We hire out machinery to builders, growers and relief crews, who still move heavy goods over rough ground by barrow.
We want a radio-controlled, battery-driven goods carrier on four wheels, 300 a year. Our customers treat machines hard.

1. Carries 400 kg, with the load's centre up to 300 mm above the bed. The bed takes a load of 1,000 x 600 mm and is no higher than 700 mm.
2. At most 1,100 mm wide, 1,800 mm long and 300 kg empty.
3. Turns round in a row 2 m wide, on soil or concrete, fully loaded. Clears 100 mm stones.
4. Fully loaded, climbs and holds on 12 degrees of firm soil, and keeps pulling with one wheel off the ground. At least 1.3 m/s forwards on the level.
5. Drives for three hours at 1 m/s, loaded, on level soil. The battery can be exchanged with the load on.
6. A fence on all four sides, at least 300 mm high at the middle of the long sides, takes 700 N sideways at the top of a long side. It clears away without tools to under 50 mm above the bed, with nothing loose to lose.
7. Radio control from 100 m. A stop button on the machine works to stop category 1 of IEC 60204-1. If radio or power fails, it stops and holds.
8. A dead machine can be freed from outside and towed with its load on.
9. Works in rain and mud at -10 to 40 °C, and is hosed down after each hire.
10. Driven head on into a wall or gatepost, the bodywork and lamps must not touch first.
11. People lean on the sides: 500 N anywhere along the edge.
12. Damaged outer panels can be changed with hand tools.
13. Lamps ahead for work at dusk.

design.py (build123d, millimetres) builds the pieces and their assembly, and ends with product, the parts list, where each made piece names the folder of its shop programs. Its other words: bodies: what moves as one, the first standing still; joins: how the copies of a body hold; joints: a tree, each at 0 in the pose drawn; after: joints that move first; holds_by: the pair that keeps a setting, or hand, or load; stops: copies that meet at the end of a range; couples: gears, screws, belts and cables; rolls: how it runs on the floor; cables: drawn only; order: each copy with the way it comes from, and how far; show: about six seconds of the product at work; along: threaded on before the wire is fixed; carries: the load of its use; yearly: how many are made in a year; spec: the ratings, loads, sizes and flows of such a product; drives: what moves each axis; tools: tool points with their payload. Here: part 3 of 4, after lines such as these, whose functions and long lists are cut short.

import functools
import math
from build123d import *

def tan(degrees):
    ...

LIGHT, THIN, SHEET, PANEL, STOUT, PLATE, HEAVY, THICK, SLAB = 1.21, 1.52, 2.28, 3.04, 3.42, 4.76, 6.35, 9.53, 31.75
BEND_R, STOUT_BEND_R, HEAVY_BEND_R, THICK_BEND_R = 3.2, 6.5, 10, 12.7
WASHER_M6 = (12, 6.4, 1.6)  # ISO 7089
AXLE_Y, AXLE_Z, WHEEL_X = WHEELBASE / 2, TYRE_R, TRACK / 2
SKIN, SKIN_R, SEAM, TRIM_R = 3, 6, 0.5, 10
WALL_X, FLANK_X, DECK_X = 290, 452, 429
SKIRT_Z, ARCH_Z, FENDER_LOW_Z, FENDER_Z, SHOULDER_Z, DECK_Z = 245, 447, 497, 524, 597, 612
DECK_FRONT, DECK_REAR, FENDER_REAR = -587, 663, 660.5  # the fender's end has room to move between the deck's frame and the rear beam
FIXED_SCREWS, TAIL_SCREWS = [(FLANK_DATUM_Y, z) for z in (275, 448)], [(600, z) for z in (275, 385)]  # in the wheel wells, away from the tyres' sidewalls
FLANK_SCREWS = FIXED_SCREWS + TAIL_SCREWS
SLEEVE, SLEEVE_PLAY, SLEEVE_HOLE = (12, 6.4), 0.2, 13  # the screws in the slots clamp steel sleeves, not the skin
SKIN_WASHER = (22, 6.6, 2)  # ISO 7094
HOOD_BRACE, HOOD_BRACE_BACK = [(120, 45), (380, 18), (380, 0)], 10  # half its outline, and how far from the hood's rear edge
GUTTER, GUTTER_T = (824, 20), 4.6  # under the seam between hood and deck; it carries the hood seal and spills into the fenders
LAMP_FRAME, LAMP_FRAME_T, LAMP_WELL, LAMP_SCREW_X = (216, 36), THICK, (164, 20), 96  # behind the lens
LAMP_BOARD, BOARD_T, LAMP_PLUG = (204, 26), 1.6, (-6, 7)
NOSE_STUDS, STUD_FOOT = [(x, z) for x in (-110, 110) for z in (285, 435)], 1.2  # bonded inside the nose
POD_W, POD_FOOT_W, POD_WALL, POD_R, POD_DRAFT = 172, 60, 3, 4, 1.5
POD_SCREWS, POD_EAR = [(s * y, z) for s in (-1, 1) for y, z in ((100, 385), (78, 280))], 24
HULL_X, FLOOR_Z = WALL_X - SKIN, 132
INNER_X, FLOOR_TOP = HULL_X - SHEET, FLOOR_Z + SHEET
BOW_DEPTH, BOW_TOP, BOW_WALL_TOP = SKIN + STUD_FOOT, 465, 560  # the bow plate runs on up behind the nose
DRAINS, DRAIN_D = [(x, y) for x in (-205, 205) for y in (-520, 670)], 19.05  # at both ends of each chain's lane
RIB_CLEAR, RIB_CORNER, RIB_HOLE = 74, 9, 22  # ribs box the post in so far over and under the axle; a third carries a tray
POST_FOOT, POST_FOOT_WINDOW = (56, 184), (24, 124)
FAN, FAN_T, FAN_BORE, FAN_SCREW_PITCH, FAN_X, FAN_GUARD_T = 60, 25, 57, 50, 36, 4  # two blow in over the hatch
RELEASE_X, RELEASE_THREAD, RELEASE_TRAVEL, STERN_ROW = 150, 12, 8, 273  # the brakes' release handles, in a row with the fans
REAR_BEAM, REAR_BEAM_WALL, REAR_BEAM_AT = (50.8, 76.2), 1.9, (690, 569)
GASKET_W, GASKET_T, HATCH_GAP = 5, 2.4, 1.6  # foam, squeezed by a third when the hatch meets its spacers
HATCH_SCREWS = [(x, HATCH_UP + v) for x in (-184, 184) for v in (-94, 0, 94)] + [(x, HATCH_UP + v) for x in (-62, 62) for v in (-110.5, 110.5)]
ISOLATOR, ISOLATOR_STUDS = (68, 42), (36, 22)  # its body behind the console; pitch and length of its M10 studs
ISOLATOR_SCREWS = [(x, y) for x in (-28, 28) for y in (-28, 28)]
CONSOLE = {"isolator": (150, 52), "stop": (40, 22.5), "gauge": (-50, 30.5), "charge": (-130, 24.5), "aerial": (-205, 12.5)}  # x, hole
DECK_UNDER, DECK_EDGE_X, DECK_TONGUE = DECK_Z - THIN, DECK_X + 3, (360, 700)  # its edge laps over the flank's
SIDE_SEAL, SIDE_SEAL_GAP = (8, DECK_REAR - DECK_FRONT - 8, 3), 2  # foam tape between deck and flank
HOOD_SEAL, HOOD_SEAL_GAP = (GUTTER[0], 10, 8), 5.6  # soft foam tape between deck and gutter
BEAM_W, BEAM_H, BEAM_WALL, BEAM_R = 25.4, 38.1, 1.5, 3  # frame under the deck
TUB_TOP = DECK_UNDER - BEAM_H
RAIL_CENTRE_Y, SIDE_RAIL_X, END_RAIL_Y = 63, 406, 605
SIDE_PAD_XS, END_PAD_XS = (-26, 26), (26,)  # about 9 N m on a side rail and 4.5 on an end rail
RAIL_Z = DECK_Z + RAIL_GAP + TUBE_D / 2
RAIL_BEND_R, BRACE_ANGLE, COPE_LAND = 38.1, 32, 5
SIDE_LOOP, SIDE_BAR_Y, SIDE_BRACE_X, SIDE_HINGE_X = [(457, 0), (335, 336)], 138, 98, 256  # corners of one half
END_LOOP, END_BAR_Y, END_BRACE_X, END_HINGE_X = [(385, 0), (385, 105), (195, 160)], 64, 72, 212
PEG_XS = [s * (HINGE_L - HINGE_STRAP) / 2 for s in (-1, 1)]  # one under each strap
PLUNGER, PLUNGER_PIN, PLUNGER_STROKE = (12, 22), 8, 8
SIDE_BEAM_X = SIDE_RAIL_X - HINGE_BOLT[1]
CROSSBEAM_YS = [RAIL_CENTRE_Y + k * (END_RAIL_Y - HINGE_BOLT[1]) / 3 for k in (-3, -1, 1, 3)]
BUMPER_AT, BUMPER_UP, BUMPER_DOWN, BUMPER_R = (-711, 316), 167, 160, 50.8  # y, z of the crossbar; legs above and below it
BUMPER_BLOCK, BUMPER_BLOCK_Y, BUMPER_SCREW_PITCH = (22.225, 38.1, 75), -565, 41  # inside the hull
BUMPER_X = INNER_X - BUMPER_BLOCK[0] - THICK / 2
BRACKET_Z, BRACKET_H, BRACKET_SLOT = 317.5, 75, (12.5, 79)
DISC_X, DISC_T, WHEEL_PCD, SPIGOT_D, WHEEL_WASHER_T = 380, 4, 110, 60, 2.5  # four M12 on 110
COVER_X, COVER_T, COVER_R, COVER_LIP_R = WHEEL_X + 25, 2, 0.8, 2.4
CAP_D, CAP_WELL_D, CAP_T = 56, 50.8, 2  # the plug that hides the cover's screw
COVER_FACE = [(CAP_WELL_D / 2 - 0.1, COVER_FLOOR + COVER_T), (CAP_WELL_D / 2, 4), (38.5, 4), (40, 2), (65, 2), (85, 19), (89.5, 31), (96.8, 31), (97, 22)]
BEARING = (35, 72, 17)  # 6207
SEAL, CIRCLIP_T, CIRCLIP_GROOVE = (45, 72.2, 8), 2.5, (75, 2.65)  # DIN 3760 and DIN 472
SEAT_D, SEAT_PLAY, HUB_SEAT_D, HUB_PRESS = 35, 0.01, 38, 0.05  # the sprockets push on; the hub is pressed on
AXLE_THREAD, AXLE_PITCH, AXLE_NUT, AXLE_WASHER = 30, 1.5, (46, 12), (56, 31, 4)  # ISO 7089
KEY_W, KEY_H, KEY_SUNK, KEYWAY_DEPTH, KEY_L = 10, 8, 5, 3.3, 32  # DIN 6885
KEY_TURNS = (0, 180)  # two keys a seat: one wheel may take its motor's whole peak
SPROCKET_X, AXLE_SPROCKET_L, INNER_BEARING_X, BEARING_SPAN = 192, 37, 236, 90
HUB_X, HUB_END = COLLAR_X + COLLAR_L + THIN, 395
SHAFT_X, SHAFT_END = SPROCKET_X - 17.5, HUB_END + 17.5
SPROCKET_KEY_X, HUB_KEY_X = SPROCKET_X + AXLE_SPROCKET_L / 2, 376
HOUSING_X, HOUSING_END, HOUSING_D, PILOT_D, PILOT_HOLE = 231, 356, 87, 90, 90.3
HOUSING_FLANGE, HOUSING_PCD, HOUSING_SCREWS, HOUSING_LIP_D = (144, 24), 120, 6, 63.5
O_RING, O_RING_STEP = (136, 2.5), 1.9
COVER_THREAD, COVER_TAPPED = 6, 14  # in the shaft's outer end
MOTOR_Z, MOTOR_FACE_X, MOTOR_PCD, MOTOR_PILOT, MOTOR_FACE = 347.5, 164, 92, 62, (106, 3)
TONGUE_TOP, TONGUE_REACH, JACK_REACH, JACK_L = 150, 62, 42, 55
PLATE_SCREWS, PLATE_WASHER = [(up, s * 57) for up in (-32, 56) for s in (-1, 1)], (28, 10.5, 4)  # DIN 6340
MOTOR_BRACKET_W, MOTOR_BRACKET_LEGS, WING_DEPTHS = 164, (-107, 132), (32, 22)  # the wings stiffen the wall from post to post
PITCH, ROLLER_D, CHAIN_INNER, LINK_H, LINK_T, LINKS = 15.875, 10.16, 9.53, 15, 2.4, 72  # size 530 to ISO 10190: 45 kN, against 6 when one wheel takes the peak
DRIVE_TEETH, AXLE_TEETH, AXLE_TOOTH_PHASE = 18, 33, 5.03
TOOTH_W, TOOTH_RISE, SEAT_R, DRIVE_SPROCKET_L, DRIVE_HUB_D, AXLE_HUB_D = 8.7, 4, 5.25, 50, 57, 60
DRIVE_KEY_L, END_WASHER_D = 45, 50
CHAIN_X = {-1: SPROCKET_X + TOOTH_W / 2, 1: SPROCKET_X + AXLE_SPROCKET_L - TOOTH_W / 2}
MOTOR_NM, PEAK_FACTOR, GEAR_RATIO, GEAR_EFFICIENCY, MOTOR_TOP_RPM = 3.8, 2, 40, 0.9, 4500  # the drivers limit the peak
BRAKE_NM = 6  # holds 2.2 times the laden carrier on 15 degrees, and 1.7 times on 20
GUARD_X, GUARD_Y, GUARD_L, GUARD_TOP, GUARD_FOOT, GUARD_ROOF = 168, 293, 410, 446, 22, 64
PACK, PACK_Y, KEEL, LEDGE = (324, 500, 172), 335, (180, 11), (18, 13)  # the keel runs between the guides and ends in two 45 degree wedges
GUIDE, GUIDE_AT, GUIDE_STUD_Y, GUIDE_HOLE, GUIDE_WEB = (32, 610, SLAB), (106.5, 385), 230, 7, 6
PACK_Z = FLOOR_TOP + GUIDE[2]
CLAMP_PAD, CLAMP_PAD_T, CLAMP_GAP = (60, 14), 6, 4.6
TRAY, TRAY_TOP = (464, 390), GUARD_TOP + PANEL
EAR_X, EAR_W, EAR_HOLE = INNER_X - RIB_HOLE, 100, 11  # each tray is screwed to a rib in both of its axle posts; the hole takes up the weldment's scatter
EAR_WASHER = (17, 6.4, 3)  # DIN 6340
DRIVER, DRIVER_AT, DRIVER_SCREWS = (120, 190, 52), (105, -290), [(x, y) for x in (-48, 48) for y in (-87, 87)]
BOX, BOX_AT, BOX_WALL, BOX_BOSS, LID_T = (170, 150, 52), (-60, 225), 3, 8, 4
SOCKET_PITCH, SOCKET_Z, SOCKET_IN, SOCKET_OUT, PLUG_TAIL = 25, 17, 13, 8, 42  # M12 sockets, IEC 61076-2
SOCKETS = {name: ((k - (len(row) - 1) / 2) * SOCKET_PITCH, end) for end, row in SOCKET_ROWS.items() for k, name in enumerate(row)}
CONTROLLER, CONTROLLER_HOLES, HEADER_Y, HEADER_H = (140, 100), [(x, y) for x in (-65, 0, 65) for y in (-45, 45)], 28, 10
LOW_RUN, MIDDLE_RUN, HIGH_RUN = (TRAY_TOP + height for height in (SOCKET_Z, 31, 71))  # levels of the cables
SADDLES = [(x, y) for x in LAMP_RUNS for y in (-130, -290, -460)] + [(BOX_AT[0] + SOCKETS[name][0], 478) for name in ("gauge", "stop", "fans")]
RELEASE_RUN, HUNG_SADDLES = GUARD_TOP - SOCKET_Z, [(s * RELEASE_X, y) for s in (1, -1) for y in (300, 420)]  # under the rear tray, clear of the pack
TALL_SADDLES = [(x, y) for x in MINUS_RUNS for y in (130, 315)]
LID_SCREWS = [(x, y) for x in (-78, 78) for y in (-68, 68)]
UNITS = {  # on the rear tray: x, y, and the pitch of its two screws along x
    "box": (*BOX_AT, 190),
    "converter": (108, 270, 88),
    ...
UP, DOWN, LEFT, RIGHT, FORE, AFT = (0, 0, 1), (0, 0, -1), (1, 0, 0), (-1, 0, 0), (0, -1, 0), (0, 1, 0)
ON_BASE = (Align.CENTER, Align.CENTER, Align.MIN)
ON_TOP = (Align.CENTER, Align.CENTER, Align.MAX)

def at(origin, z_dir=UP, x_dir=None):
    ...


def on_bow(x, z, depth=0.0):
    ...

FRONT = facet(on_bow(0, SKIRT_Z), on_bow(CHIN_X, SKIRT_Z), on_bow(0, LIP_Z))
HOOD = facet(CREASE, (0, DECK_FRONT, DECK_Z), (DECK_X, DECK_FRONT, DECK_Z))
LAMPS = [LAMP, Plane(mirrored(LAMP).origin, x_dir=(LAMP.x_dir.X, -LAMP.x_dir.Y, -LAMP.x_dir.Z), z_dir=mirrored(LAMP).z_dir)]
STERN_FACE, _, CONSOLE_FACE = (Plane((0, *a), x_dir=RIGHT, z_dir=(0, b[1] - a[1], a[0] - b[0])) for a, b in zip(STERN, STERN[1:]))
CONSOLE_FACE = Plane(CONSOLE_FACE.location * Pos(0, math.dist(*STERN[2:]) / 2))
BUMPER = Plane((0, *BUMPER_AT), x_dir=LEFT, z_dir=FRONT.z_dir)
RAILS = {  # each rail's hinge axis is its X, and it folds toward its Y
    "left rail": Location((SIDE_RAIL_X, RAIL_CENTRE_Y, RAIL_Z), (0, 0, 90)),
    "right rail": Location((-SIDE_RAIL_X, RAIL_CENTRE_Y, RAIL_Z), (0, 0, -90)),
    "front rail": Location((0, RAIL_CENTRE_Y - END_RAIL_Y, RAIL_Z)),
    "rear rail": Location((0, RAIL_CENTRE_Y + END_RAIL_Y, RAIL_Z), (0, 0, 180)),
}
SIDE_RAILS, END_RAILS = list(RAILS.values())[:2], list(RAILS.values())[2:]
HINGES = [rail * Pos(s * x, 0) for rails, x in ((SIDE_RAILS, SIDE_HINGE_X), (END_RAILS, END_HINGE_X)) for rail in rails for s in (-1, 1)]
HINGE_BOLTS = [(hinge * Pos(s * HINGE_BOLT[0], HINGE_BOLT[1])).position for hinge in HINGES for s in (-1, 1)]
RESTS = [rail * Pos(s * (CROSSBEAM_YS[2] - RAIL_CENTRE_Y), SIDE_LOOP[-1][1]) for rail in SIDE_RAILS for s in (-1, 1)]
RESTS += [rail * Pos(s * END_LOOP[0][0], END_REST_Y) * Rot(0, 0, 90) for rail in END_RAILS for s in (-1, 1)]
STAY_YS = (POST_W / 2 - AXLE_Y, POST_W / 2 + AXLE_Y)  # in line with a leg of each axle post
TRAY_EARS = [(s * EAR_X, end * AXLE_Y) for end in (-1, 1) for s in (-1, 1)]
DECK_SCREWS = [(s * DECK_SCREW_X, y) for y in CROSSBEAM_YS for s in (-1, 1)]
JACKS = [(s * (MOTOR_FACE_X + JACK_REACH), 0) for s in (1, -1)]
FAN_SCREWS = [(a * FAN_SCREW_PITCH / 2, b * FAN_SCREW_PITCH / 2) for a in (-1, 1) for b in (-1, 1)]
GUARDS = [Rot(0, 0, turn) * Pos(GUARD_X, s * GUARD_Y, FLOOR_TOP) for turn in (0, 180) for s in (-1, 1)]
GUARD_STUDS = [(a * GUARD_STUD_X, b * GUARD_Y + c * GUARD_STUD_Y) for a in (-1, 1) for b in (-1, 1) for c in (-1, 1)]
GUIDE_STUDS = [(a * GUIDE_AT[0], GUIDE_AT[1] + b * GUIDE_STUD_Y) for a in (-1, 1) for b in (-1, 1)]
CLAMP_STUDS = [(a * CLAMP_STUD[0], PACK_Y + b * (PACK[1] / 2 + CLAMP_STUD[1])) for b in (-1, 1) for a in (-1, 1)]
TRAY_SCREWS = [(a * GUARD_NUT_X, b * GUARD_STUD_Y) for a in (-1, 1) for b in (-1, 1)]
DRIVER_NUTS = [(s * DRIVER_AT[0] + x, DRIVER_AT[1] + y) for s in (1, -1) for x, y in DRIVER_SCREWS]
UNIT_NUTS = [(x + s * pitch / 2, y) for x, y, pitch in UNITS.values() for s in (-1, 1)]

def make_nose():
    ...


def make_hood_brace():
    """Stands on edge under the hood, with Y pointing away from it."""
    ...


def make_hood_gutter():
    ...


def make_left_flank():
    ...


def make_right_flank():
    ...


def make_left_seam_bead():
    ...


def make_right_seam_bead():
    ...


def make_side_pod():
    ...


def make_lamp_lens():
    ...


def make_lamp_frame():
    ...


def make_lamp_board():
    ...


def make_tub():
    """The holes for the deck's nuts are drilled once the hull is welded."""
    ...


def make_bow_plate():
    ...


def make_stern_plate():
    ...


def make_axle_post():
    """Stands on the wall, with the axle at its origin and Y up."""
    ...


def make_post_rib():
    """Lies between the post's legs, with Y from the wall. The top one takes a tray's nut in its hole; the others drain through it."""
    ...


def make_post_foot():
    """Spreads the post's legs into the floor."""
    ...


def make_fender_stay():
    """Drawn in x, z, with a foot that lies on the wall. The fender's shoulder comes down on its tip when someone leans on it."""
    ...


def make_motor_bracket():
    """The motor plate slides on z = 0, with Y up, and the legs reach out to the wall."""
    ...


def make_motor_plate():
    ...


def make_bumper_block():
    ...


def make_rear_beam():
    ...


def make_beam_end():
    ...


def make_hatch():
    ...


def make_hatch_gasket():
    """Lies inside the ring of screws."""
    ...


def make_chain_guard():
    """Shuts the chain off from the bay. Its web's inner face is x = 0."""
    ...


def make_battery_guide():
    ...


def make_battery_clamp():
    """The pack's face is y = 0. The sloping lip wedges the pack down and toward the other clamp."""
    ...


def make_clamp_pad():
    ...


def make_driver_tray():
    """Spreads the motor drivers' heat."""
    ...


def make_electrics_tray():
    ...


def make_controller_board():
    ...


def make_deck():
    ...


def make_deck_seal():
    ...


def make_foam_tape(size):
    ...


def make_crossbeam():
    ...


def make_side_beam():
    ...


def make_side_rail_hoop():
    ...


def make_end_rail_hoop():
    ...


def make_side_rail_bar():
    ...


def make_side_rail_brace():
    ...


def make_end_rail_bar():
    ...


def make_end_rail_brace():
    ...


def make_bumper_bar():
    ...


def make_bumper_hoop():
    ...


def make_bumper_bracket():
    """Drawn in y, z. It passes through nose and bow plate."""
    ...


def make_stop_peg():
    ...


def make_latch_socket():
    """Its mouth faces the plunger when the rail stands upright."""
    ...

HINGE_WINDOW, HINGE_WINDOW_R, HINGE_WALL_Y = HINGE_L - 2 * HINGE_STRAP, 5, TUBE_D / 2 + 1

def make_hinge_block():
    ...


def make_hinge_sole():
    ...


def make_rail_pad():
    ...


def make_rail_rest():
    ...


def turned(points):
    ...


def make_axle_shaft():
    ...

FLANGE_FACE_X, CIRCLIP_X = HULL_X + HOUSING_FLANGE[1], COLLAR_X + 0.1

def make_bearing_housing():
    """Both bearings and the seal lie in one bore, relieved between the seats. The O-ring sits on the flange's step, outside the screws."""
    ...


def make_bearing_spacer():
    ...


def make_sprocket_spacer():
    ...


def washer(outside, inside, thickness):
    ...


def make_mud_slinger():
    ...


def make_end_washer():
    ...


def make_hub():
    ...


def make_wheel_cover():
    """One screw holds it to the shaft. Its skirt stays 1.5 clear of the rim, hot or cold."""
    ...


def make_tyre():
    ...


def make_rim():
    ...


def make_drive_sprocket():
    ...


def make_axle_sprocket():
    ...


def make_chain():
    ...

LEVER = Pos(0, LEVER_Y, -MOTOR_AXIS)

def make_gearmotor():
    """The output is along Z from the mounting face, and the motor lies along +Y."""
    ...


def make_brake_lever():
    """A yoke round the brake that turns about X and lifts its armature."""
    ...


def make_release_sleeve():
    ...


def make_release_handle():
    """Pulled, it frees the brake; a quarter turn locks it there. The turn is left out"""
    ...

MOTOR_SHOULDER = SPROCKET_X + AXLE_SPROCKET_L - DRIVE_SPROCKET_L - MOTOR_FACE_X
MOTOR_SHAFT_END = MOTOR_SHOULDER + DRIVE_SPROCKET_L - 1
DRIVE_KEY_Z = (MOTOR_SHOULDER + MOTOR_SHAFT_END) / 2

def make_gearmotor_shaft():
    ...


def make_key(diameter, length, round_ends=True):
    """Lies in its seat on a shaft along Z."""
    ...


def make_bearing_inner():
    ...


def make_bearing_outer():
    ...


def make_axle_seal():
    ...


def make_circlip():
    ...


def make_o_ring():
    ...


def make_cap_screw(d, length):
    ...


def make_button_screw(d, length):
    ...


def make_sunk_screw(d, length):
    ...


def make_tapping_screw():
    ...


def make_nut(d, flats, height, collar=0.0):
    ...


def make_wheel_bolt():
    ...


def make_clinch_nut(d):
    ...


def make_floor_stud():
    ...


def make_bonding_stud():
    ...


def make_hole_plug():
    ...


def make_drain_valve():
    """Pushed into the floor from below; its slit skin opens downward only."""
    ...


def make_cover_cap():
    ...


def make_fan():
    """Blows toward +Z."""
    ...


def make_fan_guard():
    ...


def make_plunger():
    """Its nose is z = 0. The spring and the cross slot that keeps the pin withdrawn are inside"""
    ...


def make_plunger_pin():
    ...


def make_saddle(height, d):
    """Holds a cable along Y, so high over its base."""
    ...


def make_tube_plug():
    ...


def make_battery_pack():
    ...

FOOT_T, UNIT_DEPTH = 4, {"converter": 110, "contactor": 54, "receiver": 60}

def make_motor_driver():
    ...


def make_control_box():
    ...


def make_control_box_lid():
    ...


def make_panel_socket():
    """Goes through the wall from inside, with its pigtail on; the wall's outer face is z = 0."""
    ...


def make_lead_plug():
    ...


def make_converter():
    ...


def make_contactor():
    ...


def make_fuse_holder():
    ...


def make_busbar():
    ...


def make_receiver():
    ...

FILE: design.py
PANEL_UNITS = {  # outline in front of the console, and the depth behind it
    "stop": ([(15, 0), (15, 8), (11, 8), (11, 18), (20, 18), (20, 26), (14, 31), (0, 32)], 48),
    "gauge": ([(19, 0), (19, 3), (17, 5), (0, 5)], 30),
    "charge": ([(17, 0), (17, 4), (15, 4), (15, 14), (0, 15)], 26),
    "aerial": ([(23, 0), (23, 6), (18, 14), (0, 16)], 16),
}
PANEL_THREADS = {name: (math.floor(hole), 1 if name == "aerial" else 1.5) for name, (_, hole) in CONSOLE.items() if name in PANEL_UNITS}


def make_panel_unit(name):
    (front, depth), r = PANEL_UNITS[name], PANEL_THREADS[name][0] / 2
    return turned([(0, -depth), (r - 1, -depth), (r - 1, -12), (r, -12), (r, 0), *front])


def make_isolator():
    """Its face lies on the back of the console, at z = 0, and four screws take the knob's torque."""
    (size, depth), (pitch, length), collar = ISOLATOR, ISOLATOR_STUDS, CONSOLE["isolator"][1] / 2 - 0.3
    with BuildPart() as switch:
        Box(size, size, depth, align=ON_TOP)
        fillet(switch.edges().filter_by(Axis.Z), 5)
        add(turned([(0, 0), (collar, 0), (collar, 5), (collar - 2, 5), (collar - 2, 12), (0, 12)]))
        Box(2 * collar - 6, 10, 26, align=ON_BASE)
        with Locations((0, 0, -depth)), GridLocations(pitch, 0, 2, 1):
            Cylinder(5, length, align=ON_TOP)
            Cylinder(9, length / 2, align=ON_TOP)
        with Locations(*ISOLATOR_SCREWS):
            Hole(2.5, 12)  # M5
    return switch.part


def make_panel_nut(name):
    d = PANEL_THREADS[name][0]
    return make_nut(d, d + 6, 4)


# Places. The right side is the left one turned half round; wheels count front left, rear left, rear right, front right.
TURNS, FLIP = (Rot(0, 0, 0), Rot(0, 0, 180)), Rot(180, 0, 0)
WHEELS = ["front left wheel", "rear left wheel", "rear right wheel", "front right wheel"]
AXLES = [turn * at((0, s * AXLE_Y, AXLE_Z), LEFT, UP) for turn in TURNS for s in (-1, 1)]
AXLE_ENDS = [Pos(0, 0, SPROCKET_X) * FLIP, Pos(0, 0, HUB_END)]
MOTORS = [turn * at((MOTOR_FACE_X, 0, MOTOR_Z), LEFT, UP) for turn in TURNS]

CHAINS = [turn * at((CHAIN_X[s], 0, MOTOR_Z), (s, 0, 0), (0, s, 0)) for turn in TURNS for s in (-1, 1)]
GEARMOTORS = [MOTORS[0], MOTORS[1] * Rot(0, 0, 180)]  # both motors point forward
PLATE_SEATS = [motor * Pos(*place, THICK + HEAVY) for motor in MOTORS for place in PLATE_SCREWS]
RELEASES, FANS = ([STERN_FACE * Pos(s * x, STERN_ROW) for s in (-1, 1)] for x in (RELEASE_X, FAN_X))
FAN_SEATS = [fan * Pos(*place) for fan in FANS for place in FAN_SCREWS]
SKIN_SCREWS = [at((s * HULL_X, y, z), (s, 0, 0)) for s in (1, -1) for y, z in FLANK_SCREWS + POD_SCREWS]
FLANK_SLEEVE_L, POD_SLEEVE_L = SKIN + SLEEVE_PLAY, SKIN + POD_WALL + SLEEVE_PLAY
SKIN_GRIPS = [SKIN] * len(FIXED_SCREWS) + [FLANK_SLEEVE_L] * len(TAIL_SCREWS) + [POD_SLEEVE_L] * len(POD_SCREWS)
SKIN_SEATS = [screw * Pos(0, 0, grip) for screw, grip in zip(SKIN_SCREWS, 2 * SKIN_GRIPS)]
ON_WALL, RIB_TOPS = FLIP * Rot(0, 0, -90), (-RIB_CLEAR, RIB_CLEAR + PANEL, GUARD_TOP - AXLE_Z)
PLUNGERS = [hinge * at((0, HINGE_WALL_Y, 0), AFT, UP) for hinge in HINGES]
HOOD_EDGE = Plane((0, DECK_FRONT, DECK_Z), x_dir=LEFT, z_dir=HOOD.z_dir)
CLAMPS = [Pos(0, PACK_Y, FLOOR_TOP) * turn * Pos(0, PACK[1] / 2) for turn in TURNS[::-1]]
ON_LEDGE = Pos(0, LEDGE[0] / 2, GUIDE[2] + LEDGE[1] - LEDGE[0] / 2) * Rot(-45, 0, 0)
PADS = [hinge * Pos(x, 0, DECK_Z - RAIL_Z) for k, hinge in enumerate(HINGES) for x in (SIDE_PAD_XS if k < 4 else END_PAD_XS)]
BOX_SOCKETS = {name: at((BOX_AT[0] + x, BOX_AT[1] + end * BOX[1] / 2, LOW_RUN), (0, end, 0), UP) for name, (x, end) in SOCKETS.items()}
STUD_SEATS = [at(on_bow(x, z), -FRONT.z_dir) for x, z in NOSE_STUDS]
TRAY_PLACES = [(x, s * GUARD_Y + y) for s in (-1, 1) for x, y in TRAY_SCREWS]
PANEL_PLACES = {name: CONSOLE_FACE * Pos(-x, 0) for name, (x, _) in CONSOLE.items()}
ISOLATOR_PLACE = PANEL_PLACES["isolator"] * Pos(0, 0, -SHEET)
ON_TRAY = {name: Pos(x, y, TRAY_TOP) for name, (x, y, _) in UNITS.items()}


def on_axles(x, *then):
    return [axle * Pos(0, 0, x) * place for axle in AXLES for place in then or [Pos()]]


def braces(rails, x, low, high):
    middle = x + (high - low) / 2 * tan(BRACE_ANGLE), (low + high) / 2
    return [rail * side * Pos(*middle) * Rot(0, 0, 90 - BRACE_ANGLE) for rail in rails for side in (Pos(), Rot(0, 180, 0))]


def ring(diameter, count, start=0):
    return [Rot(0, 0, start + 360 * k / count) * Pos(diameter / 2, 0) for k in range(count)]


def placed(piece, places):
    return [place * piece for place in places]


if __name__ == "__main__":
    flange_under = TUB_TOP - SHEET
    assembly = Compound(children=[
        Location() * make_tub(),  # Tub-1
        Location() * make_bow_plate(),  # Bow plate-1
        Location() * make_stern_plate(),  # Stern plate-1
        *placed(make_axle_post(), on_axles(INNER_X, ON_WALL)),  # Axle post
        *placed(make_post_rib(), on_axles(INNER_X, *(ON_WALL * Plane.XZ.offset(-top).location for top in RIB_TOPS))),  # Post rib
        *placed(make_post_foot(), [turn * Pos(INNER_X - BEND_R - POST_FOOT[0] / 2, s * AXLE_Y, FLOOR_TOP) for turn in TURNS for s in (-1, 1)]),  # Post foot
        *placed(make_motor_bracket(), [motor * Pos(0, 0, THICK) * Rot(0, 0, -90) for motor in MOTORS]),  # Motor bracket
        *placed(make_fender_stay(), [Pos(0, y) * turn * Plane.XZ.offset(-SHEET / 2).location for turn in TURNS for y in STAY_YS]),  # Fender stay
        *placed(make_bumper_block(), [Pos(s * (INNER_X - BUMPER_BLOCK[0] / 2), BUMPER_BLOCK_Y, BRACKET_Z) for s in (1, -1)]),  # Bumper block
        Pos(0, *REAR_BEAM_AT) * make_rear_beam(),  # Rear beam-1
        *placed(make_beam_end(), [at((s * (FLANK_X - PLATE), *REAR_BEAM_AT), (s, 0, 0), AFT) for s in (1, -1)]),  # Beam end
        *placed(make_clinch_nut(6), [*(screw * Pos(0, 0, -SHEET) * FLIP for screw in SKIN_SCREWS), *(at((x, y, flange_under), DOWN) for x, y in DECK_SCREWS)]),  # Clinch nut M6
        *placed(make_clinch_nut(5), [STERN_FACE * Pos(x, y, -SHEET) * FLIP for x, y in HATCH_SCREWS]),  # Hatch nut
        *placed(make_clinch_nut(5), [at((x, y, GUARD_TOP - LIGHT), DOWN) for x, y in TRAY_PLACES]),  # Clinch nut M5
        *placed(make_clinch_nut(5), [at((x, y, GUARD_TOP), DOWN) for x, y in DRIVER_NUTS + UNIT_NUTS]),  # Clinch nut M5
        *placed(make_clinch_nut(6), [turn * at((EAR_X, s * AXLE_Y, GUARD_TOP - PANEL), DOWN) for turn in TURNS for s in (-1, 1)]),  # Rib nut
        *placed(make_floor_stud(), [Pos(x, y, FLOOR_Z) for x, y in GUARD_STUDS + GUIDE_STUDS + CLAMP_STUDS]),  # Floor stud
        *placed(make_drain_valve(), [Pos(x, y, FLOOR_Z) for x, y in DRAINS]),  # Drain valve
        *placed(make_bearing_housing(), on_axles(HOUSING_X)),  # Bearing housing
        *placed(make_o_ring(), on_axles(HULL_X + O_RING_STEP / 2)),  # Housing O-ring
        *placed(make_cap_screw(10, 20), on_axles(INNER_X - STOUT, *(place * FLIP for place in ring(HOUSING_PCD, HOUSING_SCREWS)))),  # Housing screw
        *placed(make_bearing_outer(), on_axles(INNER_BEARING_X, Pos(), Pos(0, 0, BEARING_SPAN))),  # Bearing outer ring
        *placed(make_bearing_inner(), on_axles(INNER_BEARING_X, Pos(), Pos(0, 0, BEARING_SPAN))),  # Bearing inner ring
        *placed(make_bearing_spacer(), on_axles(INNER_BEARING_X + BEARING[2])),  # Bearing spacer
        *placed(make_circlip(), on_axles(CIRCLIP_X + CIRCLIP_GROOVE[1] - CIRCLIP_T - 0.1)),  # Circlip
        *placed(make_axle_seal(), on_axles(HOUSING_END - SEAL[2] - 1.5)),  # Axle seal
        *placed(make_axle_shaft(), on_axles(SHAFT_X)),  # Axle shaft
        *placed(make_key(SEAT_D, KEY_L, round_ends=False), on_axles(SPROCKET_KEY_X, *ring(0, len(KEY_TURNS)))),  # Sprocket key
        *placed(make_key(HUB_SEAT_D, KEY_L), on_axles(HUB_KEY_X, *ring(0, len(KEY_TURNS)))),  # Hub key
        *placed(make_sprocket_spacer(), on_axles(SPROCKET_X + AXLE_SPROCKET_L)),  # Sprocket spacer
        *placed(make_axle_sprocket(), [axle * (Pos(0, 0, SPROCKET_X + AXLE_SPROCKET_L) * FLIP if k % 2 else Pos(0, 0, SPROCKET_X)) for k, axle in enumerate(AXLES)]),  # Axle sprocket
        *placed(washer(*AXLE_WASHER), on_axles(0, *AXLE_ENDS)),  # Axle washer
        *placed(make_nut(AXLE_THREAD, *AXLE_NUT), on_axles(0, *(end * Pos(0, 0, AXLE_WASHER[2]) for end in AXLE_ENDS))),  # Axle locknut
        *placed(make_mud_slinger(), on_axles(HUB_X - THIN)),  # Mud slinger
        *placed(make_hub(), on_axles(HUB_X)),  # Hub
        *placed(make_rim(), on_axles(WHEEL_X)),  # Rim
        *placed(make_tyre(), on_axles(WHEEL_X)),  # Tyre
        *placed(washer(24, 13, WHEEL_WASHER_T), on_axles(DISC_X + DISC_T, *ring(WHEEL_PCD, 4, 45))),  # Wheel washer
        *placed(make_wheel_bolt(), on_axles(DISC_X + DISC_T + WHEEL_WASHER_T, *ring(WHEEL_PCD, 4, 45))),  # Wheel bolt
        *placed(make_wheel_cover(), on_axles(COVER_X)),  # Wheel cover
        *placed(washer(*SKIN_WASHER), on_axles(SHAFT_END + COVER_T)),  # Cover washer
        *placed(make_button_screw(COVER_THREAD, 16), on_axles(SHAFT_END + COVER_T + SKIN_WASHER[2])),  # Cover screw
        *placed(make_cover_cap(), on_axles(COVER_X + COVER_FACE[1][1])),  # Cover cap
        *placed(make_gearmotor(), GEARMOTORS),  # Gearmotor
        *placed(make_gearmotor_shaft(), MOTORS),  # Gearmotor shaft
        *placed(make_brake_lever(), [motor * LEVER for motor in GEARMOTORS]),  # Brake lever
        *placed(make_motor_plate(), MOTORS),  # Motor plate
        *placed(make_sunk_screw(10, 25), [motor * Pos(0, 0, THICK) * place for motor in MOTORS for place in ring(MOTOR_PCD, 4)]),  # Gearmotor screw
        *placed(washer(*PLATE_WASHER), PLATE_SEATS),  # Plate washer
        *placed(make_cap_screw(10, 20), [seat * Pos(0, 0, PLATE_WASHER[2]) for seat in PLATE_SEATS]),  # Plate screw
        *placed(make_cap_screw(10, JACK_L), [Pos(x, y, MOTOR_Z + MOTOR_BRACKET_LEGS[1] + JACK_L) for x, y in JACKS]),  # Jack screw
        *placed(make_key(SEAT_D, DRIVE_KEY_L), [motor * Pos(0, 0, DRIVE_KEY_Z) * turn for motor in MOTORS for turn in ring(0, len(KEY_TURNS))]),  # Drive key
        *placed(make_drive_sprocket(), [motor * Pos(0, 0, MOTOR_SHOULDER) for motor in MOTORS]),  # Drive sprocket
        *placed(make_end_washer(), [motor * Pos(0, 0, MOTOR_SHOULDER + DRIVE_SPROCKET_L) for motor in MOTORS]),  # End washer
        *placed(make_cap_screw(10, 25), [motor * Pos(0, 0, MOTOR_SHOULDER + DRIVE_SPROCKET_L + PLATE) for motor in MOTORS]),  # End screw
        *placed(make_chain(), CHAINS),  # Chain
        *placed(make_chain_guard(), GUARDS),  # Chain guard
        *placed(make_battery_guide(), [Pos(s * GUIDE_AT[0], GUIDE_AT[1], FLOOR_TOP) for s in (-1, 1)]),  # Battery guide
        *placed(make_battery_clamp(), CLAMPS),  # Battery clamp
        *placed(make_clamp_pad(), [clamp * ON_LEDGE * Pos(0, 0, CLAMP_GAP - CLAMP_PAD_T) for clamp in CLAMPS]),  # Clamp pad
        *placed(make_nut(6, 10, 5.2, 1.8), [Pos(x, y, FLOOR_TOP + t) for studs, t in ((GUARD_STUDS, LIGHT), (GUIDE_STUDS, GUIDE_WEB), (CLAMP_STUDS, PANEL)) for x, y in studs]),  # Locknut M6
        *placed(make_nut(6, 10, 5.2, 1.8), [seat * Pos(0, 0, BOW_DEPTH + SHEET + WASHER_M6[2]) for seat in STUD_SEATS]),  # Locknut M6
        Pos(0, PACK_Y, PACK_Z) * make_battery_pack(),  # Battery pack-1
        STERN_FACE * Pos(0, 0, HATCH_GAP - GASKET_T) * make_hatch_gasket(),  # Hatch gasket-1
        *placed(washer(10, 5.3, HATCH_GAP), [STERN_FACE * Pos(x, y) for x, y in HATCH_SCREWS]),  # Hatch spacer
        STERN_FACE * Pos(0, 0, HATCH_GAP) * make_hatch(),  # Hatch-1
        *placed(make_button_screw(5, 10), [STERN_FACE * Pos(x, y, HATCH_GAP + SHEET) for x, y in HATCH_SCREWS]),  # Hatch screw
        *placed(make_fan(), [fan * Pos(0, 0, -SHEET) * FLIP for fan in FANS]),  # Fan
        *placed(make_fan_guard(), FANS),  # Fan guard
        *placed(make_button_screw(4, 40), [seat * Pos(0, 0, FAN_GUARD_T) for seat in FAN_SEATS]),  # Fan screw
        *placed(make_nut(4, 7, 3.2, 1.8), [seat * Pos(0, 0, -SHEET - FAN_T) * FLIP for seat in FAN_SEATS]),  # Locknut M4
        *placed(make_release_sleeve(), RELEASES),  # Release sleeve
        *placed(make_release_handle(), RELEASES),  # Release handle
        Pos(0, -GUARD_Y, GUARD_TOP) * make_driver_tray(),  # Driver tray-1
        Pos(0, GUARD_Y, GUARD_TOP) * make_electrics_tray(),  # Electrics tray-1
        *placed(make_cap_screw(5, 10), [*(Pos(x, y, TRAY_TOP) for x, y in TRAY_PLACES), *(Pos(x, y, TRAY_TOP + FOOT_T) for x, y in DRIVER_NUTS + UNIT_NUTS)]),  # Screw M5
        *placed(washer(*EAR_WASHER), [Pos(x, y, TRAY_TOP) for x, y in TRAY_EARS]),  # Tray washer
        *placed(make_cap_screw(6, 16), [Pos(x, y, TRAY_TOP + EAR_WASHER[2]) for x, y in TRAY_EARS]),  # Tray screw
        *placed(make_motor_driver(), [Pos(s * DRIVER_AT[0], DRIVER_AT[1], TRAY_TOP) for s in (1, -1)]),  # Motor driver
        ON_TRAY["box"] * make_control_box(),  # Control box-1
        ON_TRAY["box"] * Pos(0, 0, BOX_WALL + BOX_BOSS) * make_controller_board(),  # Controller board-1
        *placed(make_cap_screw(3, 8), [ON_TRAY["box"] * Pos(x, y, BOX_WALL + BOX_BOSS + BOARD_T) for x, y in CONTROLLER_HOLES]),  # Board screw
        *placed(make_panel_socket(), BOX_SOCKETS.values()),  # Panel socket
        *placed(make_nut(16, 19, 3), BOX_SOCKETS.values()),  # Socket nut
        *placed(make_lead_plug(), BOX_SOCKETS.values()),  # Lead plug
        *placed(make_saddle(LOW_RUN - TRAY_TOP, 6), [*(Pos(x, y, TRAY_TOP) for x, y in SADDLES), *(Pos(x, y, GUARD_TOP) * FLIP for x, y in HUNG_SADDLES)]),  # Cable saddle
        *placed(make_saddle(MIDDLE_RUN - TRAY_TOP, 8), [Pos(x, y, TRAY_TOP) for x, y in TALL_SADDLES]),  # Tall cable saddle
        ON_TRAY["box"] * Pos(0, 0, BOX[2]) * make_control_box_lid(),  # Control box lid-1
        *placed(make_cap_screw(4, 12), [ON_TRAY["box"] * Pos(x, y, BOX[2] + LID_T) for x, y in LID_SCREWS]),  # Lid screw
        ON_TRAY["converter"] * make_converter(),  # Converter-1
        ON_TRAY["contactor"] * make_contactor(),  # Contactor-1
        ON_TRAY["fuse"] * make_fuse_holder(),  # Main fuse-1
        ON_TRAY["busbar"] * make_busbar(),  # Minus busbar-1
        ON_TRAY["receiver"] * make_receiver(),  # Radio receiver-1
        ISOLATOR_PLACE * make_isolator(),  # Isolator-1
        *placed(make_button_screw(5, 10), [PANEL_PLACES["isolator"] * Pos(*place) for place in ISOLATOR_SCREWS]),  # Isolator screw
        PANEL_PLACES["stop"] * make_panel_unit("stop"),  # Stop button-1
        PANEL_PLACES["gauge"] * make_panel_unit("gauge"),  # Battery gauge-1
        PANEL_PLACES["charge"] * make_panel_unit("charge"),  # Charge socket-1
        PANEL_PLACES["aerial"] * make_panel_unit("aerial"),  # Aerial-1
        PANEL_PLACES["charge"] * Pos(0, 0, -SHEET) * FLIP * make_panel_nut("charge"),  # Panel nut M24-1
        PANEL_PLACES["stop"] * Pos(0, 0, -SHEET) * FLIP * make_panel_nut("stop"),  # Panel nut M22-1
        PANEL_PLACES["gauge"] * Pos(0, 0, -SHEET) * FLIP * make_panel_nut("gauge"),  # Panel nut M30-1
        *placed(make_panel_nut("aerial"), [place * Pos(0, 0, -SHEET) * FLIP for place in (PANEL_PLACES["aerial"], *RELEASES)]),  # Panel nut M12
        Location() * make_left_flank(),  # Left flank-1
        Location() * make_right_flank(),  # Right flank-1
        *placed(make_side_pod(), TURNS),  # Side pod
        *placed(washer(*SLEEVE, FLANK_SLEEVE_L), SKIN_SCREWS[2:4] + SKIN_SCREWS[10:12]),  # Flank sleeve
        *placed(washer(*SLEEVE, POD_SLEEVE_L), SKIN_SCREWS[4:8] + SKIN_SCREWS[12:]),  # Pod sleeve
        *placed(washer(*SKIN_WASHER), SKIN_SEATS),  # Skin washer
        *placed(make_button_screw(6, 12), [seat * Pos(0, 0, SKIN_WASHER[2]) for seat in SKIN_SEATS[:4] + SKIN_SEATS[8:12]]),  # Flank screw
        *placed(make_button_screw(6, 16), [seat * Pos(0, 0, SKIN_WASHER[2]) for seat in SKIN_SEATS[4:8] + SKIN_SEATS[12:]]),  # Pod screw
        Location() * make_nose(),  # Nose-1
        HOOD_EDGE * Pos(0, -HOOD_BRACE_BACK - THICK, -SKIN) * Rot(-90, 0, 0) * make_hood_brace(),  # Hood brace-1
        Pos(0, DECK_FRONT, DECK_Z) * make_hood_gutter(),  # Hood gutter-1
        Location() * make_left_seam_bead(),  # Left seam bead-1
        Location() * make_right_seam_bead(),  # Right seam bead-1
        *placed(make_bonding_stud(), [seat * Pos(0, 0, SKIN) for seat in STUD_SEATS]),  # Bonding stud
        *placed(washer(*WASHER_M6), [seat * Pos(0, 0, BOW_DEPTH + SHEET) for seat in STUD_SEATS]),  # Washer M6
        *placed(make_lamp_lens(), [lamp * Pos(0, 0, -SKIN) for lamp in LAMPS]),  # Lamp lens
        *placed(make_lamp_frame(), [lamp * Pos(0, 0, -SKIN - LAMP_FRAME_T) for lamp in LAMPS]),  # Lamp frame
        *placed(make_lamp_board(), [lamp * Pos(0, 0, -SKIN - LAMP_FRAME_T - BOARD_T) for lamp in LAMPS]),  # Lamp board
        *placed(make_tapping_screw(), [lamp * Pos(s * LAMP_SCREW_X, 0, -SKIN - LAMP_FRAME_T - BOARD_T) * FLIP for lamp in LAMPS for s in (-1, 1)]),  # Lamp screw
        BUMPER.location * make_bumper_hoop(),  # Bumper hoop-1
        BUMPER.location * make_bumper_bar(),  # Bumper bar-1
        *placed(make_tube_plug(), [BUMPER * at((s * BUMPER_X, -BUMPER_DOWN, 0), FORE) for s in (1, -1)]),  # Tube plug
        *placed(make_bumper_bracket(), [Plane.YZ.offset(s * BUMPER_X - THICK / 2).location for s in (1, -1)]),  # Bumper bracket
        *placed(make_cap_screw(10, 30), [at((s * (BUMPER_X - THICK / 2), BUMPER_BLOCK_Y, BRACKET_Z + k * BUMPER_SCREW_PITCH / 2), (-s, 0, 0)) for s in (1, -1) for k in (-1, 1)]),  # Bumper screw
        Pos(0, REAR_BEAM_AT[0], REAR_BEAM_AT[1] + REAR_BEAM[1] / 2) * make_deck_seal(),  # Deck seal-1
        Pos(0, 0, DECK_UNDER) * make_deck(),  # Deck-1
        *placed(make_foam_tape(SIDE_SEAL), [Pos(s * (DECK_EDGE_X - SEAM - SIDE_SEAL[0] / 2), (DECK_FRONT + DECK_REAR) / 2, DECK_UNDER) for s in (1, -1)]),  # Side seal
        Pos(0, DECK_FRONT + GUTTER[1] - 2 - HOOD_SEAL[1] / 2, DECK_UNDER) * make_foam_tape(HOOD_SEAL),  # Hood seal-1
        *placed(make_crossbeam(), [Pos(0, y, TUB_TOP + BEAM_H / 2) for y in CROSSBEAM_YS]),  # Crossbeam
        *placed(make_side_beam(), [Location((s * SIDE_BEAM_X, RAIL_CENTRE_Y, TUB_TOP + BEAM_H / 2), (0, 0, 90)) for s in (1, -1)]),  # Side beam
        *placed(washer(*WASHER_M6), [Pos(x, y, TUB_TOP + BEAM_WALL) for x, y in DECK_SCREWS]),  # Deck washer
        *placed(make_cap_screw(6, 12), [Pos(x, y, TUB_TOP + BEAM_WALL + WASHER_M6[2]) for x, y in DECK_SCREWS]),  # Deck screw
        *placed(make_hole_plug(), [Pos(x, y, DECK_Z) for x, y in DECK_SCREWS + JACKS]),  # Hole plug
        *placed(make_hinge_sole(), [hinge * Pos(0, 0, DECK_Z - RAIL_Z) for hinge in HINGES]),  # Hinge sole
        *placed(make_rail_pad(), PADS),  # Rail pad
        *placed(make_rail_rest(), [rest * Pos(0, 0, DECK_Z - RAIL_Z) for rest in RESTS]),  # Rail rest
        *placed(make_hinge_block(), HINGES),  # Hinge block
        *placed(make_plunger(), PLUNGERS),  # Plunger
        *placed(make_plunger_pin(), PLUNGERS),  # Plunger pin
        *placed(make_cap_screw(8, 25), [at((p.X, p.Y, DECK_UNDER - BEAM_WALL), DOWN) for p in HINGE_BOLTS]),  # Hinge screw
        *placed(make_side_rail_hoop(), [rail * side for rail in SIDE_RAILS for side in (Rot(0, 180, 0), Pos())]),  # Side rail hoop
        *placed(make_side_rail_bar(), [rail * Pos(0, SIDE_BAR_Y) for rail in SIDE_RAILS]),  # Side rail bar
        *placed(make_side_rail_brace(), braces(SIDE_RAILS, SIDE_BRACE_X, SIDE_BAR_Y, SIDE_LOOP[-1][1])),  # Side rail brace
        *placed(make_end_rail_hoop(), [rail * side for rail in END_RAILS for side in (Rot(0, 180, 0), Pos())]),  # End rail hoop
        *placed(make_end_rail_bar(), [rail * Pos(0, END_BAR_Y) for rail in END_RAILS]),  # End rail bar
        *placed(make_end_rail_brace(), braces(END_RAILS, END_BRACE_X, END_BAR_Y, END_LOOP[-1][1])),  # End rail brace
        *placed(make_stop_peg(), [hinge * Pos(x, 0) for hinge in HINGES for x in PEG_XS]),  # Stop peg
        *placed(make_latch_socket(), HINGES),  # Latch socket
    ])


def n(name, *numbers):
    """Copies by number; a range counts as all of its numbers."""
    return [f"{name}-{k}" for number in numbers for k in (number if isinstance(number, range) else [number])]


def share(name, each, k):
    """The k-th set of so many copies, counting from 1."""
    return n(name, range(each * (k - 1) + 1, each * k + 1))


def made(name, material, finish, **more):
    return {name: {"folder": name.lower().replace(" ", "_"), "material": material, "finish": finish, **more}}


def thread(d, pitch, start, end, male=False):
    return {"male": male, "d": d, "pitch": pitch, "from": list(start), "to": list(end)}


def put(copies, way=None, travel=40, **more):
    return {"put": copies, **({"from": list(way), "travel": travel} if way is not None else {}), **more}

def lowered(copies, way, travel, *then):
    """Comes down into the open hull, and then to its place from the way."""
    return put(copies, path=[[travel * v for v in way], *then, [0, 0, 500]])


def group(name, steps, way=None, travel=40, **more):
    return [{"group": name, "steps": steps}, put([f"@{name}"], way, travel, **more)]


def joined(kind, copies, *others):
    return [[copy, other, kind] for copy in copies for other in others]


STEEL, STRONG_STEEL, DARK, BLACK, YELLOW = "mild steel S235", "structural steel S355", "#3c3c3c paint", "#353537 paint", "#f2b722 paint"
WHEEL, BALL_BEARING = "tubeless wheel for 450 kg at 10 km/h and 3.5 bar: eight-ply tyre 19x7-8 on an 8 x 5.5 inch steel rim, four holes on 110", "ball bearing 6207-2RS C3, 35x72x17"
GEARMOTOR = (f"brushless DC motor 60 V 1200 W, {MOTOR_NM} Nm up to 3000 rpm, {MOTOR_TOP_RPM} rpm at most, with {GEAR_RATIO}:1 helical-bevel gear head, Hall sensors, "
             f"winding thermistor and a 12 V {BRAKE_NM} Nm spring-applied brake with hand release and release switch, all IP65")
RELEASE = "twist-lock T-handle with its Bowden cable, M12 panel sleeve"
INDEX_PLUNGER = "stubby index plunger M12 x 22 with pull ring and rest position, hardened 8 mm pin, 8 stroke, with thread lock"
PIECES = {
    **made("Tub", STEEL, DARK), **made("Bow plate", STEEL, DARK), **made("Stern plate", STEEL, DARK),
    **made("Axle post", STRONG_STEEL, DARK), **made("Post rib", STRONG_STEEL, DARK), **made("Motor bracket", STEEL, DARK), **made("Fender stay", STEEL, DARK),
    **made("Post foot", STEEL, DARK), **made("Motor plate", STEEL, "zinc steel"),
    **made("Bumper block", STEEL, DARK), **made("Rear beam", STEEL, DARK), **made("Beam end", STEEL, DARK),
    **made("Hatch", "aluminium 5052-H32", DARK), **made("Hatch gasket", "foam", "black foam"), **made("Clamp pad", "rubber EPDM", "black rubber"),
    **made("Bearing housing", "aluminium 6061-T6", "aluminium"), **made("Axle shaft", "alloy steel 42CrMo4", "blackened steel"),
    **made("Bearing spacer", STEEL, "blackened steel"), **made("Sprocket spacer", STEEL, "blackened steel"),
    **made("Mud slinger", STEEL, "zinc steel"), **made("End washer", STEEL, "zinc steel"), **made("Hub", "steel C45", "zinc steel"),
    **made("Wheel cover", "PP", "#38383a plastic"),
    **made("Chain guard", "aluminium 5052-H32", "aluminium"), **made("Battery guide", "acetal (POM)", "white plastic"), **made("Battery clamp", STEEL, "zinc steel"),
    **made("Driver tray", "aluminium 5052-H32", "aluminium"), **made("Electrics tray", "aluminium 5052-H32", "aluminium"),
    **made("Controller board", "FR4", "green plastic"), **made("Lamp board", "FR4", "white plastic"),
    **made("Nose", "ABS", YELLOW), **made("Left flank", "ABS", YELLOW), **made("Right flank", "ABS", YELLOW), **made("Side pod", "ASA", "#3c3c3c plastic"),
    **made("Lamp lens", "acrylic", "#ffffff plastic"), **made("Lamp frame", "ABS", "white plastic"), **made("Hood brace", "ABS", "white plastic"), **made("Hood gutter", "ABS", "black plastic"),
    **made("Bumper hoop", STEEL, BLACK), **made("Bumper bar", STEEL, BLACK), **made("Bumper bracket", STEEL, BLACK),
    **made("Deck seal", "foam", "black foam"), **made("Deck", STEEL, YELLOW), **made("Crossbeam", STEEL, YELLOW), **made("Side beam", STEEL, YELLOW),
    **made("Rail pad", "rubber EPDM", "black rubber"), **made("Hinge block", "aluminium 6063-T6", "#3a3a3c anodised aluminium"), **made("Stop peg", STEEL, BLACK), **made("Latch socket", STRONG_STEEL, BLACK),
    **made("Rail rest", "rubber EPDM", "black rubber"), **made("Hinge sole", "aluminium 6061-T6", "#3a3a3c anodised aluminium"),
    **made("Side rail hoop", STRONG_STEEL, BLACK), **made("Side rail bar", STEEL, BLACK), **made("Side rail brace", STEEL, BLACK),
    **made("End rail hoop", STEEL, BLACK), **made("End rail bar", STEEL, BLACK), **made("End rail brace", STEEL, BLACK),
    "Tyre": {"bought": WHEEL, "material": "rubber NR", "finish": "#2c2c2c rubber", "grams": 5000},
    "Rim": {"bought": WHEEL, "material": "steel", "finish": "#c8c8c8 paint", "grams": 2400},
    "Gearmotor": {"bought": GEARMOTOR, "material": "aluminium", "finish": "dark grey paint", "grams": 10500, "threads": [thread(10, 1.5, p.position, p.position - Vector(0, 0, 20)) for p in ring(MOTOR_PCD, 4)]},
    "Gearmotor shaft": {"bought": GEARMOTOR, "material": "steel", "finish": "steel", "grams": 800, "threads": [thread(10, 1.5, (0, 0, MOTOR_SHAFT_END), (0, 0, MOTOR_SHAFT_END - 24))]},
    "Brake lever": {"bought": GEARMOTOR, "material": "steel", "finish": "zinc steel"},
    "Release sleeve": {"bought": RELEASE, "material": "stainless steel 304", "finish": "steel", "threads": [thread(RELEASE_THREAD, 1, (0, 0, 0), (0, 0, -12), True)]},
    "Release handle": {"bought": RELEASE, "material": "stainless steel 304", "finish": "red paint"},
    "Drive sprocket": {"bought": f"sprocket for two single 530 chains, {DRIVE_TEETH} hardened teeth, bored {SEAT_D} with two keyways", "material": "steel C45", "finish": "blackened steel"},
    "Axle sprocket": {"bought": f"sprocket for 530 chain, {AXLE_TEETH} hardened teeth, lightened, bored {SEAT_D} with two keyways", "material": "steel C45", "finish": "blackened steel"},
    "Chain": {"bought": f"X-ring roller chain 530 to ISO 10190, greased and sealed for life, 45 kN, {LINKS} links with a connecting link", "material": "steel", "finish": "zinc steel", "grams": 1400},
    "Bearing outer ring": {"bought": BALL_BEARING, "material": "steel", "finish": "steel", "grams": 170},
    "Bearing inner ring": {"bought": BALL_BEARING, "material": "steel", "finish": "steel", "grams": 120},
    "Axle seal": {"bought": "double-lip shaft seal DIN 3760 AS 45x72x8, NBR", "material": "rubber NBR", "finish": "black rubber", "grams": 28},
    "Circlip": {"bought": "internal circlip DIN 472 72x2.5", "material": "spring steel", "finish": "blackened steel", "grams": 18, "flexible": True},
    "Housing O-ring": {"bought": f"ORING {O_RING[0]}x{O_RING[1]}"},
    "Sprocket key": {"bought": f"parallel key DIN 6885 B {KEY_W}x{KEY_H}x{KEY_L}", "material": "steel C45", "finish": "steel"},
    "Hub key": {"bought": f"parallel key DIN 6885 A {KEY_W}x{KEY_H}x{KEY_L}", "material": "steel C45", "finish": "steel"},
    "Drive key": {"bought": f"parallel key DIN 6885 A {KEY_W}x{KEY_H}x{DRIVE_KEY_L}", "material": "steel C45", "finish": "steel"},
    "Axle locknut": {"bought": "thin self-locking hexagon nut M30x1.5", "material": "steel", "finish": "zinc steel", "threads": [thread(AXLE_THREAD, AXLE_PITCH, (0, 0, 0), (0, 0, AXLE_NUT[1]))]},
    "Axle washer": {"bought": "hardened washer M30, 56 x 31 x 4", "material": "steel", "finish": "zinc steel"},
    "Bonding stud": {"bought": "bonding fastener, M6 x 14 stud on a 32 mm foot", "material": "stainless steel 316", "finish": "steel", "threads": [thread(6, 1, (0, 0, STUD_FOOT + 1), (0, 0, 14), True)]},
    "Hole plug": {"bought": "push-in hole plug 12.7, yellow", "material": "LDPE", "finish": "#f2b722 plastic"},
    "Tube plug": {"bought": "ribbed tube end plug for 25.4 x 1.5 tube", "material": "LDPE", "finish": "#353537 plastic"},
    **{name: {"bought": "extra large washer ISO 7094 M6, 22 x 2", "material": "stainless steel 304", "finish": "steel"} for name in ("Skin washer", "Cover washer")},
    "Tray washer": {"bought": "heavy hardened washer DIN 6340 M6, 17 x 3", "material": "steel", "finish": "blackened steel"},
    **{f"{name} sleeve": {"bought": f"spacer sleeve {SLEEVE[0]} x {SLEEVE[1]} x {length:g}", "material": "stainless steel 304", "finish": "steel"} for name, length in (("Flank", FLANK_SLEEVE_L), ("Pod", POD_SLEEVE_L))},
    "Cover cap": {"bought": f"ribbed plug for a {CAP_WELL_D} bore, head {CAP_D}", "material": "LDPE", "finish": "#38383a plastic"},
    "Side seal": {"bought": f"self-adhesive closed-cell EPDM foam tape {SIDE_SEAL[0]} x {SIDE_SEAL[2]}", "material": "foam", "finish": "black foam"},
    "Hood seal": {"bought": f"self-adhesive soft semi-closed EPDM foam tape {HOOD_SEAL[1]} x {HOOD_SEAL[2]}, 5 kPa at 30%", "material": "foam", "finish": "black foam"},
    **{f"{side} seam bead": {"bought": "polyurethane seam sealant, gunned in", "material": "rubber", "finish": "#f2b722 rubber"} for side in ("Left", "Right")},
    "Plate washer": {"bought": "heavy hardened washer DIN 6340 M10, 28 x 4", "material": "steel", "finish": "blackened steel"},
    "Plunger": {"bought": INDEX_PLUNGER, "material": "stainless steel 303", "finish": "blackened steel", "threads": [thread(PLUNGER[0], 1.75, (0, 0, PLUNGER[1]), (0, 0, 0), True)]},
    "Plunger pin": {"bought": INDEX_PLUNGER, "material": "stainless steel 420", "finish": "blackened steel"},
    "Hatch spacer": {"bought": f"spacer washer 10 x 5.3 x {HATCH_GAP}", "material": "stainless steel 304", "finish": "steel"},
    "Drain valve": {"bought": f"one-way drain grommet for a {DRAIN_D} hole, EPDM", "material": "rubber EPDM", "finish": "black rubber"},
    "Fan": {"bought": f"fan {FAN}x{FAN}x{FAN_T}, 12 V 8 W, 1.3 m3/min, IP68", "material": "PBT-GF30", "finish": "black plastic", "grams": 110},
    "Fan guard": {"bought": f"finger guard with filter mat for a {FAN} mm fan", "material": "ABS", "finish": "black plastic"},
    "Panel socket": {"bought": "coded M12 panel socket up to 12 A, IP67, rear mounted, with its pigtail and JST or Micro-Fit plug", "material": "PA6-GF30", "finish": "chrome", "grams": 20,
                     "threads": [thread(16, 1.5, (0, 0, -BOX_WALL), (0, 0, SOCKET_OUT), True), thread(12, 1, (0, 0, SOCKET_OUT), (0, 0, -1))]},
    "Socket nut": {"bought": "panel nut M16x1.5", "material": "brass", "finish": "chrome", "threads": [thread(16, 1.5, (0, 0, 0), (0, 0, 3))]},
    "Lead plug": {"bought": "coded M12 plug, IP67, moulded on its lead", "material": "PA6-GF30", "finish": "black plastic", "grams": 14, "threads": [thread(12, 1, (0, 0, SOCKET_OUT), (0, 0, 1), True)]},
    "Cable saddle": {"bought": "bonded stand-off cable mount with tie, 17 high", "material": "PA6", "finish": "black plastic"},
    "Tall cable saddle": {"bought": "bonded stand-off cable mount with tie, 31 high", "material": "PA6", "finish": "black plastic"},
    "Battery pack": {"bought": "LiFePO4 battery pack 60 V 60 Ah with BMS protection, thermistors, a handle and a flat webbing grip on each side, IP65", "material": "aluminium", "finish": "#28406a paint", "grams": 34000},
    "Motor driver": {"bought": "brushless motor driver 60 V, 30 A rated, 80 A peak, field weakening, CAN, enable and thermistor inputs, IP65", "material": "aluminium", "finish": "aluminium", "grams": 1200},
    "Control box": {"bought": "sealed enclosure 170x150x56 IP65, base, drilled for eleven sockets", "material": "PC", "finish": "light grey plastic", "grams": 220, "threads": [
        *(thread(4, 0.7, (x, y, BOX[2]), (x, y, BOX[2] - 10)) for x, y in LID_SCREWS),
        *(thread(3, 0.5, (x, y, BOX_WALL + BOX_BOSS), (x, y, BOX_WALL + BOX_BOSS - 7.5)) for x, y in CONTROLLER_HOLES)]},
    "Control box lid": {"bought": "sealed enclosure 170x150x56 IP65, lid with its gasket", "material": "PC", "finish": "light grey plastic", "grams": 120},
    "Converter": {"bought": "fused DC-DC converter 60 V to 12 V 10 A 120 W, IP67", "material": "aluminium", "finish": "aluminium", "grams": 450},
    "Contactor": {"bought": "sealed DC contactor 80 V 200 A with precharge resistor and auxiliary contact, coil 12 V 6 W", "material": "PA6-GF30", "finish": "black plastic", "grams": 430},
    "Main fuse": {"bought": "slow bolt-down fuse 80 V 100 A in its holder", "material": "PA6-GF30", "finish": "black plastic", "grams": 150},
    "Minus busbar": {"bought": "insulated two-stud busbar 200 A", "material": "PA6-GF30", "finish": "black plastic", "grams": 110},
    "Radio receiver": {"bought": "radio receiver 2.4 GHz, 500 m, 5 V 0.5 W, serial output with failsafe, IP65", "material": "ABS", "finish": "black plastic", "grams": 60},
    "Isolator": {"bought": "rotary battery isolator switch 80 V 200 A, IP65, rear mounted with four M5 inserts on 56, M10 studs", "material": "PA6-GF30", "finish": "red plastic", "grams": 380,
                 "threads": [thread(5, 0.8, (x, y, 0), (x, y, -12)) for x, y in ISOLATOR_SCREWS]},
    **{
        name: {"bought": text, "material": "PA6-GF30", "finish": finish, "grams": grams, "threads": [thread(*PANEL_THREADS[unit], (0, 0, 0), (0, 0, -12), True)]}
        for name, unit, text, finish, grams in (
            ("Stop button", "stop", "latching emergency stop button 22 mm, two break contacts, 24 V 6 A, IP65", "red plastic", 60),
            ("Battery gauge", "gauge", "battery gauge with CAN, 12 V 0.5 W, IP65", "black plastic", 40),
            ("Charge socket", "charge", "charge socket 80 V 20 A with cap, IP67", "black plastic", 45),
            ("Aerial", "aerial", "puck aerial 2.4 GHz, IP67", "black plastic", 25))
    },
    **{f"Panel nut M{d}": {"bought": f"panel nut M{d}x{pitch}", "material": "brass", "finish": "chrome", "threads": [thread(d, pitch, (0, 0, 0), (0, 0, 4))]} for d, pitch in PANEL_THREADS.values()},
    **{
        name: {"bought": standard}
        for name, standard in {
            "Clinch nut M6": "CLINCH M6", "Clinch nut M5": "CLINCH M5", "Floor stud": "STUD M6x16", "Locknut M6": "ISO7040 M6",
            "Washer M6": "ISO7089 M6", "Hatch nut": "CLINCH M5", "Wheel washer": "ISO7089 M12", "Wheel bolt": "ISO4017 M12x20",
            "Housing screw": "ISO4762 M10x20", "Gearmotor screw": "ISO10642 M10x25", "End screw": "ISO4762 M10x25", "Bumper screw": "ISO4762 M10x30",
            "Hinge screw": "ISO4762 M8x25", "Deck screw": "ISO4762 M6x12", "Deck washer": "ISO7089 M6", "Tray screw": "ISO4762 M6x16", "Rib nut": "CLINCH M6", "Screw M5": "ISO4762 M5x10",
            "Lid screw": "ISO4762 M4x12", "Board screw": "ISO4762 M3x8", "Flank screw": "ISO7380 M6x12", "Pod screw": "ISO7380 M6x16", "Hatch screw": "ISO7380 M5x10",
            "Isolator screw": "ISO7380 M5x10", "Cover screw": "ISO7380 M6x16",
            "Lamp screw": "TAPPING 2.9x9.5", "Plate screw": "ISO4762 M10x20", "Jack screw": f"ISO4762 M10x{JACK_L}", "Fan screw": "ISO7380 M4x40", "Locknut M4": "ISO10511 M4",
        }.items()
    },
}
FOUR, EIGHT, TEN, OUTWARD = range(1, 5), range(1, 9), range(1, 11), {1: LEFT, 2: LEFT, 3: RIGHT, 4: RIGHT}
GUARD_NUTS = {1: (3, 4), 2: (7, 8), 3: (5, 6), 4: (1, 2)}  # which M5 clinch nuts sit in which guard
SOCKET_NUMBERS = {-1: range(1, 6), 1: range(6, 12)}  # front and rear
SIDES = {1: ("left", LEFT, RIGHT), 2: ("right", RIGHT, LEFT)}  # name, outward, inward


def wheel_body(k):
    each = {"Axle shaft": 1, "Bearing inner ring": 2, "Bearing spacer": 1, "Sprocket key": 2, "Hub key": 2, "Sprocket spacer": 1, "Axle sprocket": 1, "Axle washer": 2, "Axle locknut": 2,
            "Mud slinger": 1, "Hub": 1, "Rim": 1, "Tyre": 1, "Wheel washer": 4, "Wheel bolt": 4, "Wheel cover": 1, "Cover washer": 1, "Cover screw": 1, "Cover cap": 1}
    return [copy for name, count in each.items() for copy in share(name, count, k)]


def rail_parts(k):
    """Hoops, bar, braces, pegs and latch sockets of the k-th rail."""
    kind, j = ("Side", k) if k < 3 else ("End", k - 2)
    return share(f"{kind} rail hoop", 2, j), n(f"{kind} rail bar", j), share(f"{kind} rail brace", 2, j), share("Stop peg", 4, k), share("Latch socket", 2, k)


def rail_way(k, *way):
    rail = list(RAILS.values())[k - 1]
    return [round(v, 6) for v in (rail * Pos(*way)).position - rail.position]


def rail_welds(k):
    hoops, bar, struts, pegs, sockets = rail_parts(k)
    pairs = [hoops, *zip(hoops, bar * 2), *zip(struts, bar * 2), *zip(struts, hoops[::-1]), *zip(pegs, sorted(hoops * 2)), *zip(sockets, hoops)]
    return [[a, b, "weld"] for a, b in pairs]


def rail_steps(k):
    hoops, bar, struts, pegs, sockets = rail_parts(k)
    return group(list(RAILS)[k - 1], [put(bar), put(struts, rail_way(k, 0, 1, 0)), put(hoops[:1], rail_way(k, -1, 0, 0), 460), put(hoops[1:], rail_way(k, 1, 0, 0), 460), put(pegs + sockets, DOWN)], UP)


def hinge_steps(k):
    return group(f"hinge {k}", [put(n("Hinge block", k)), put(n("Plunger", k) + n("Plunger pin", k), rail_way((k + 1) // 2, 0, 1, 0), 30)], UP)
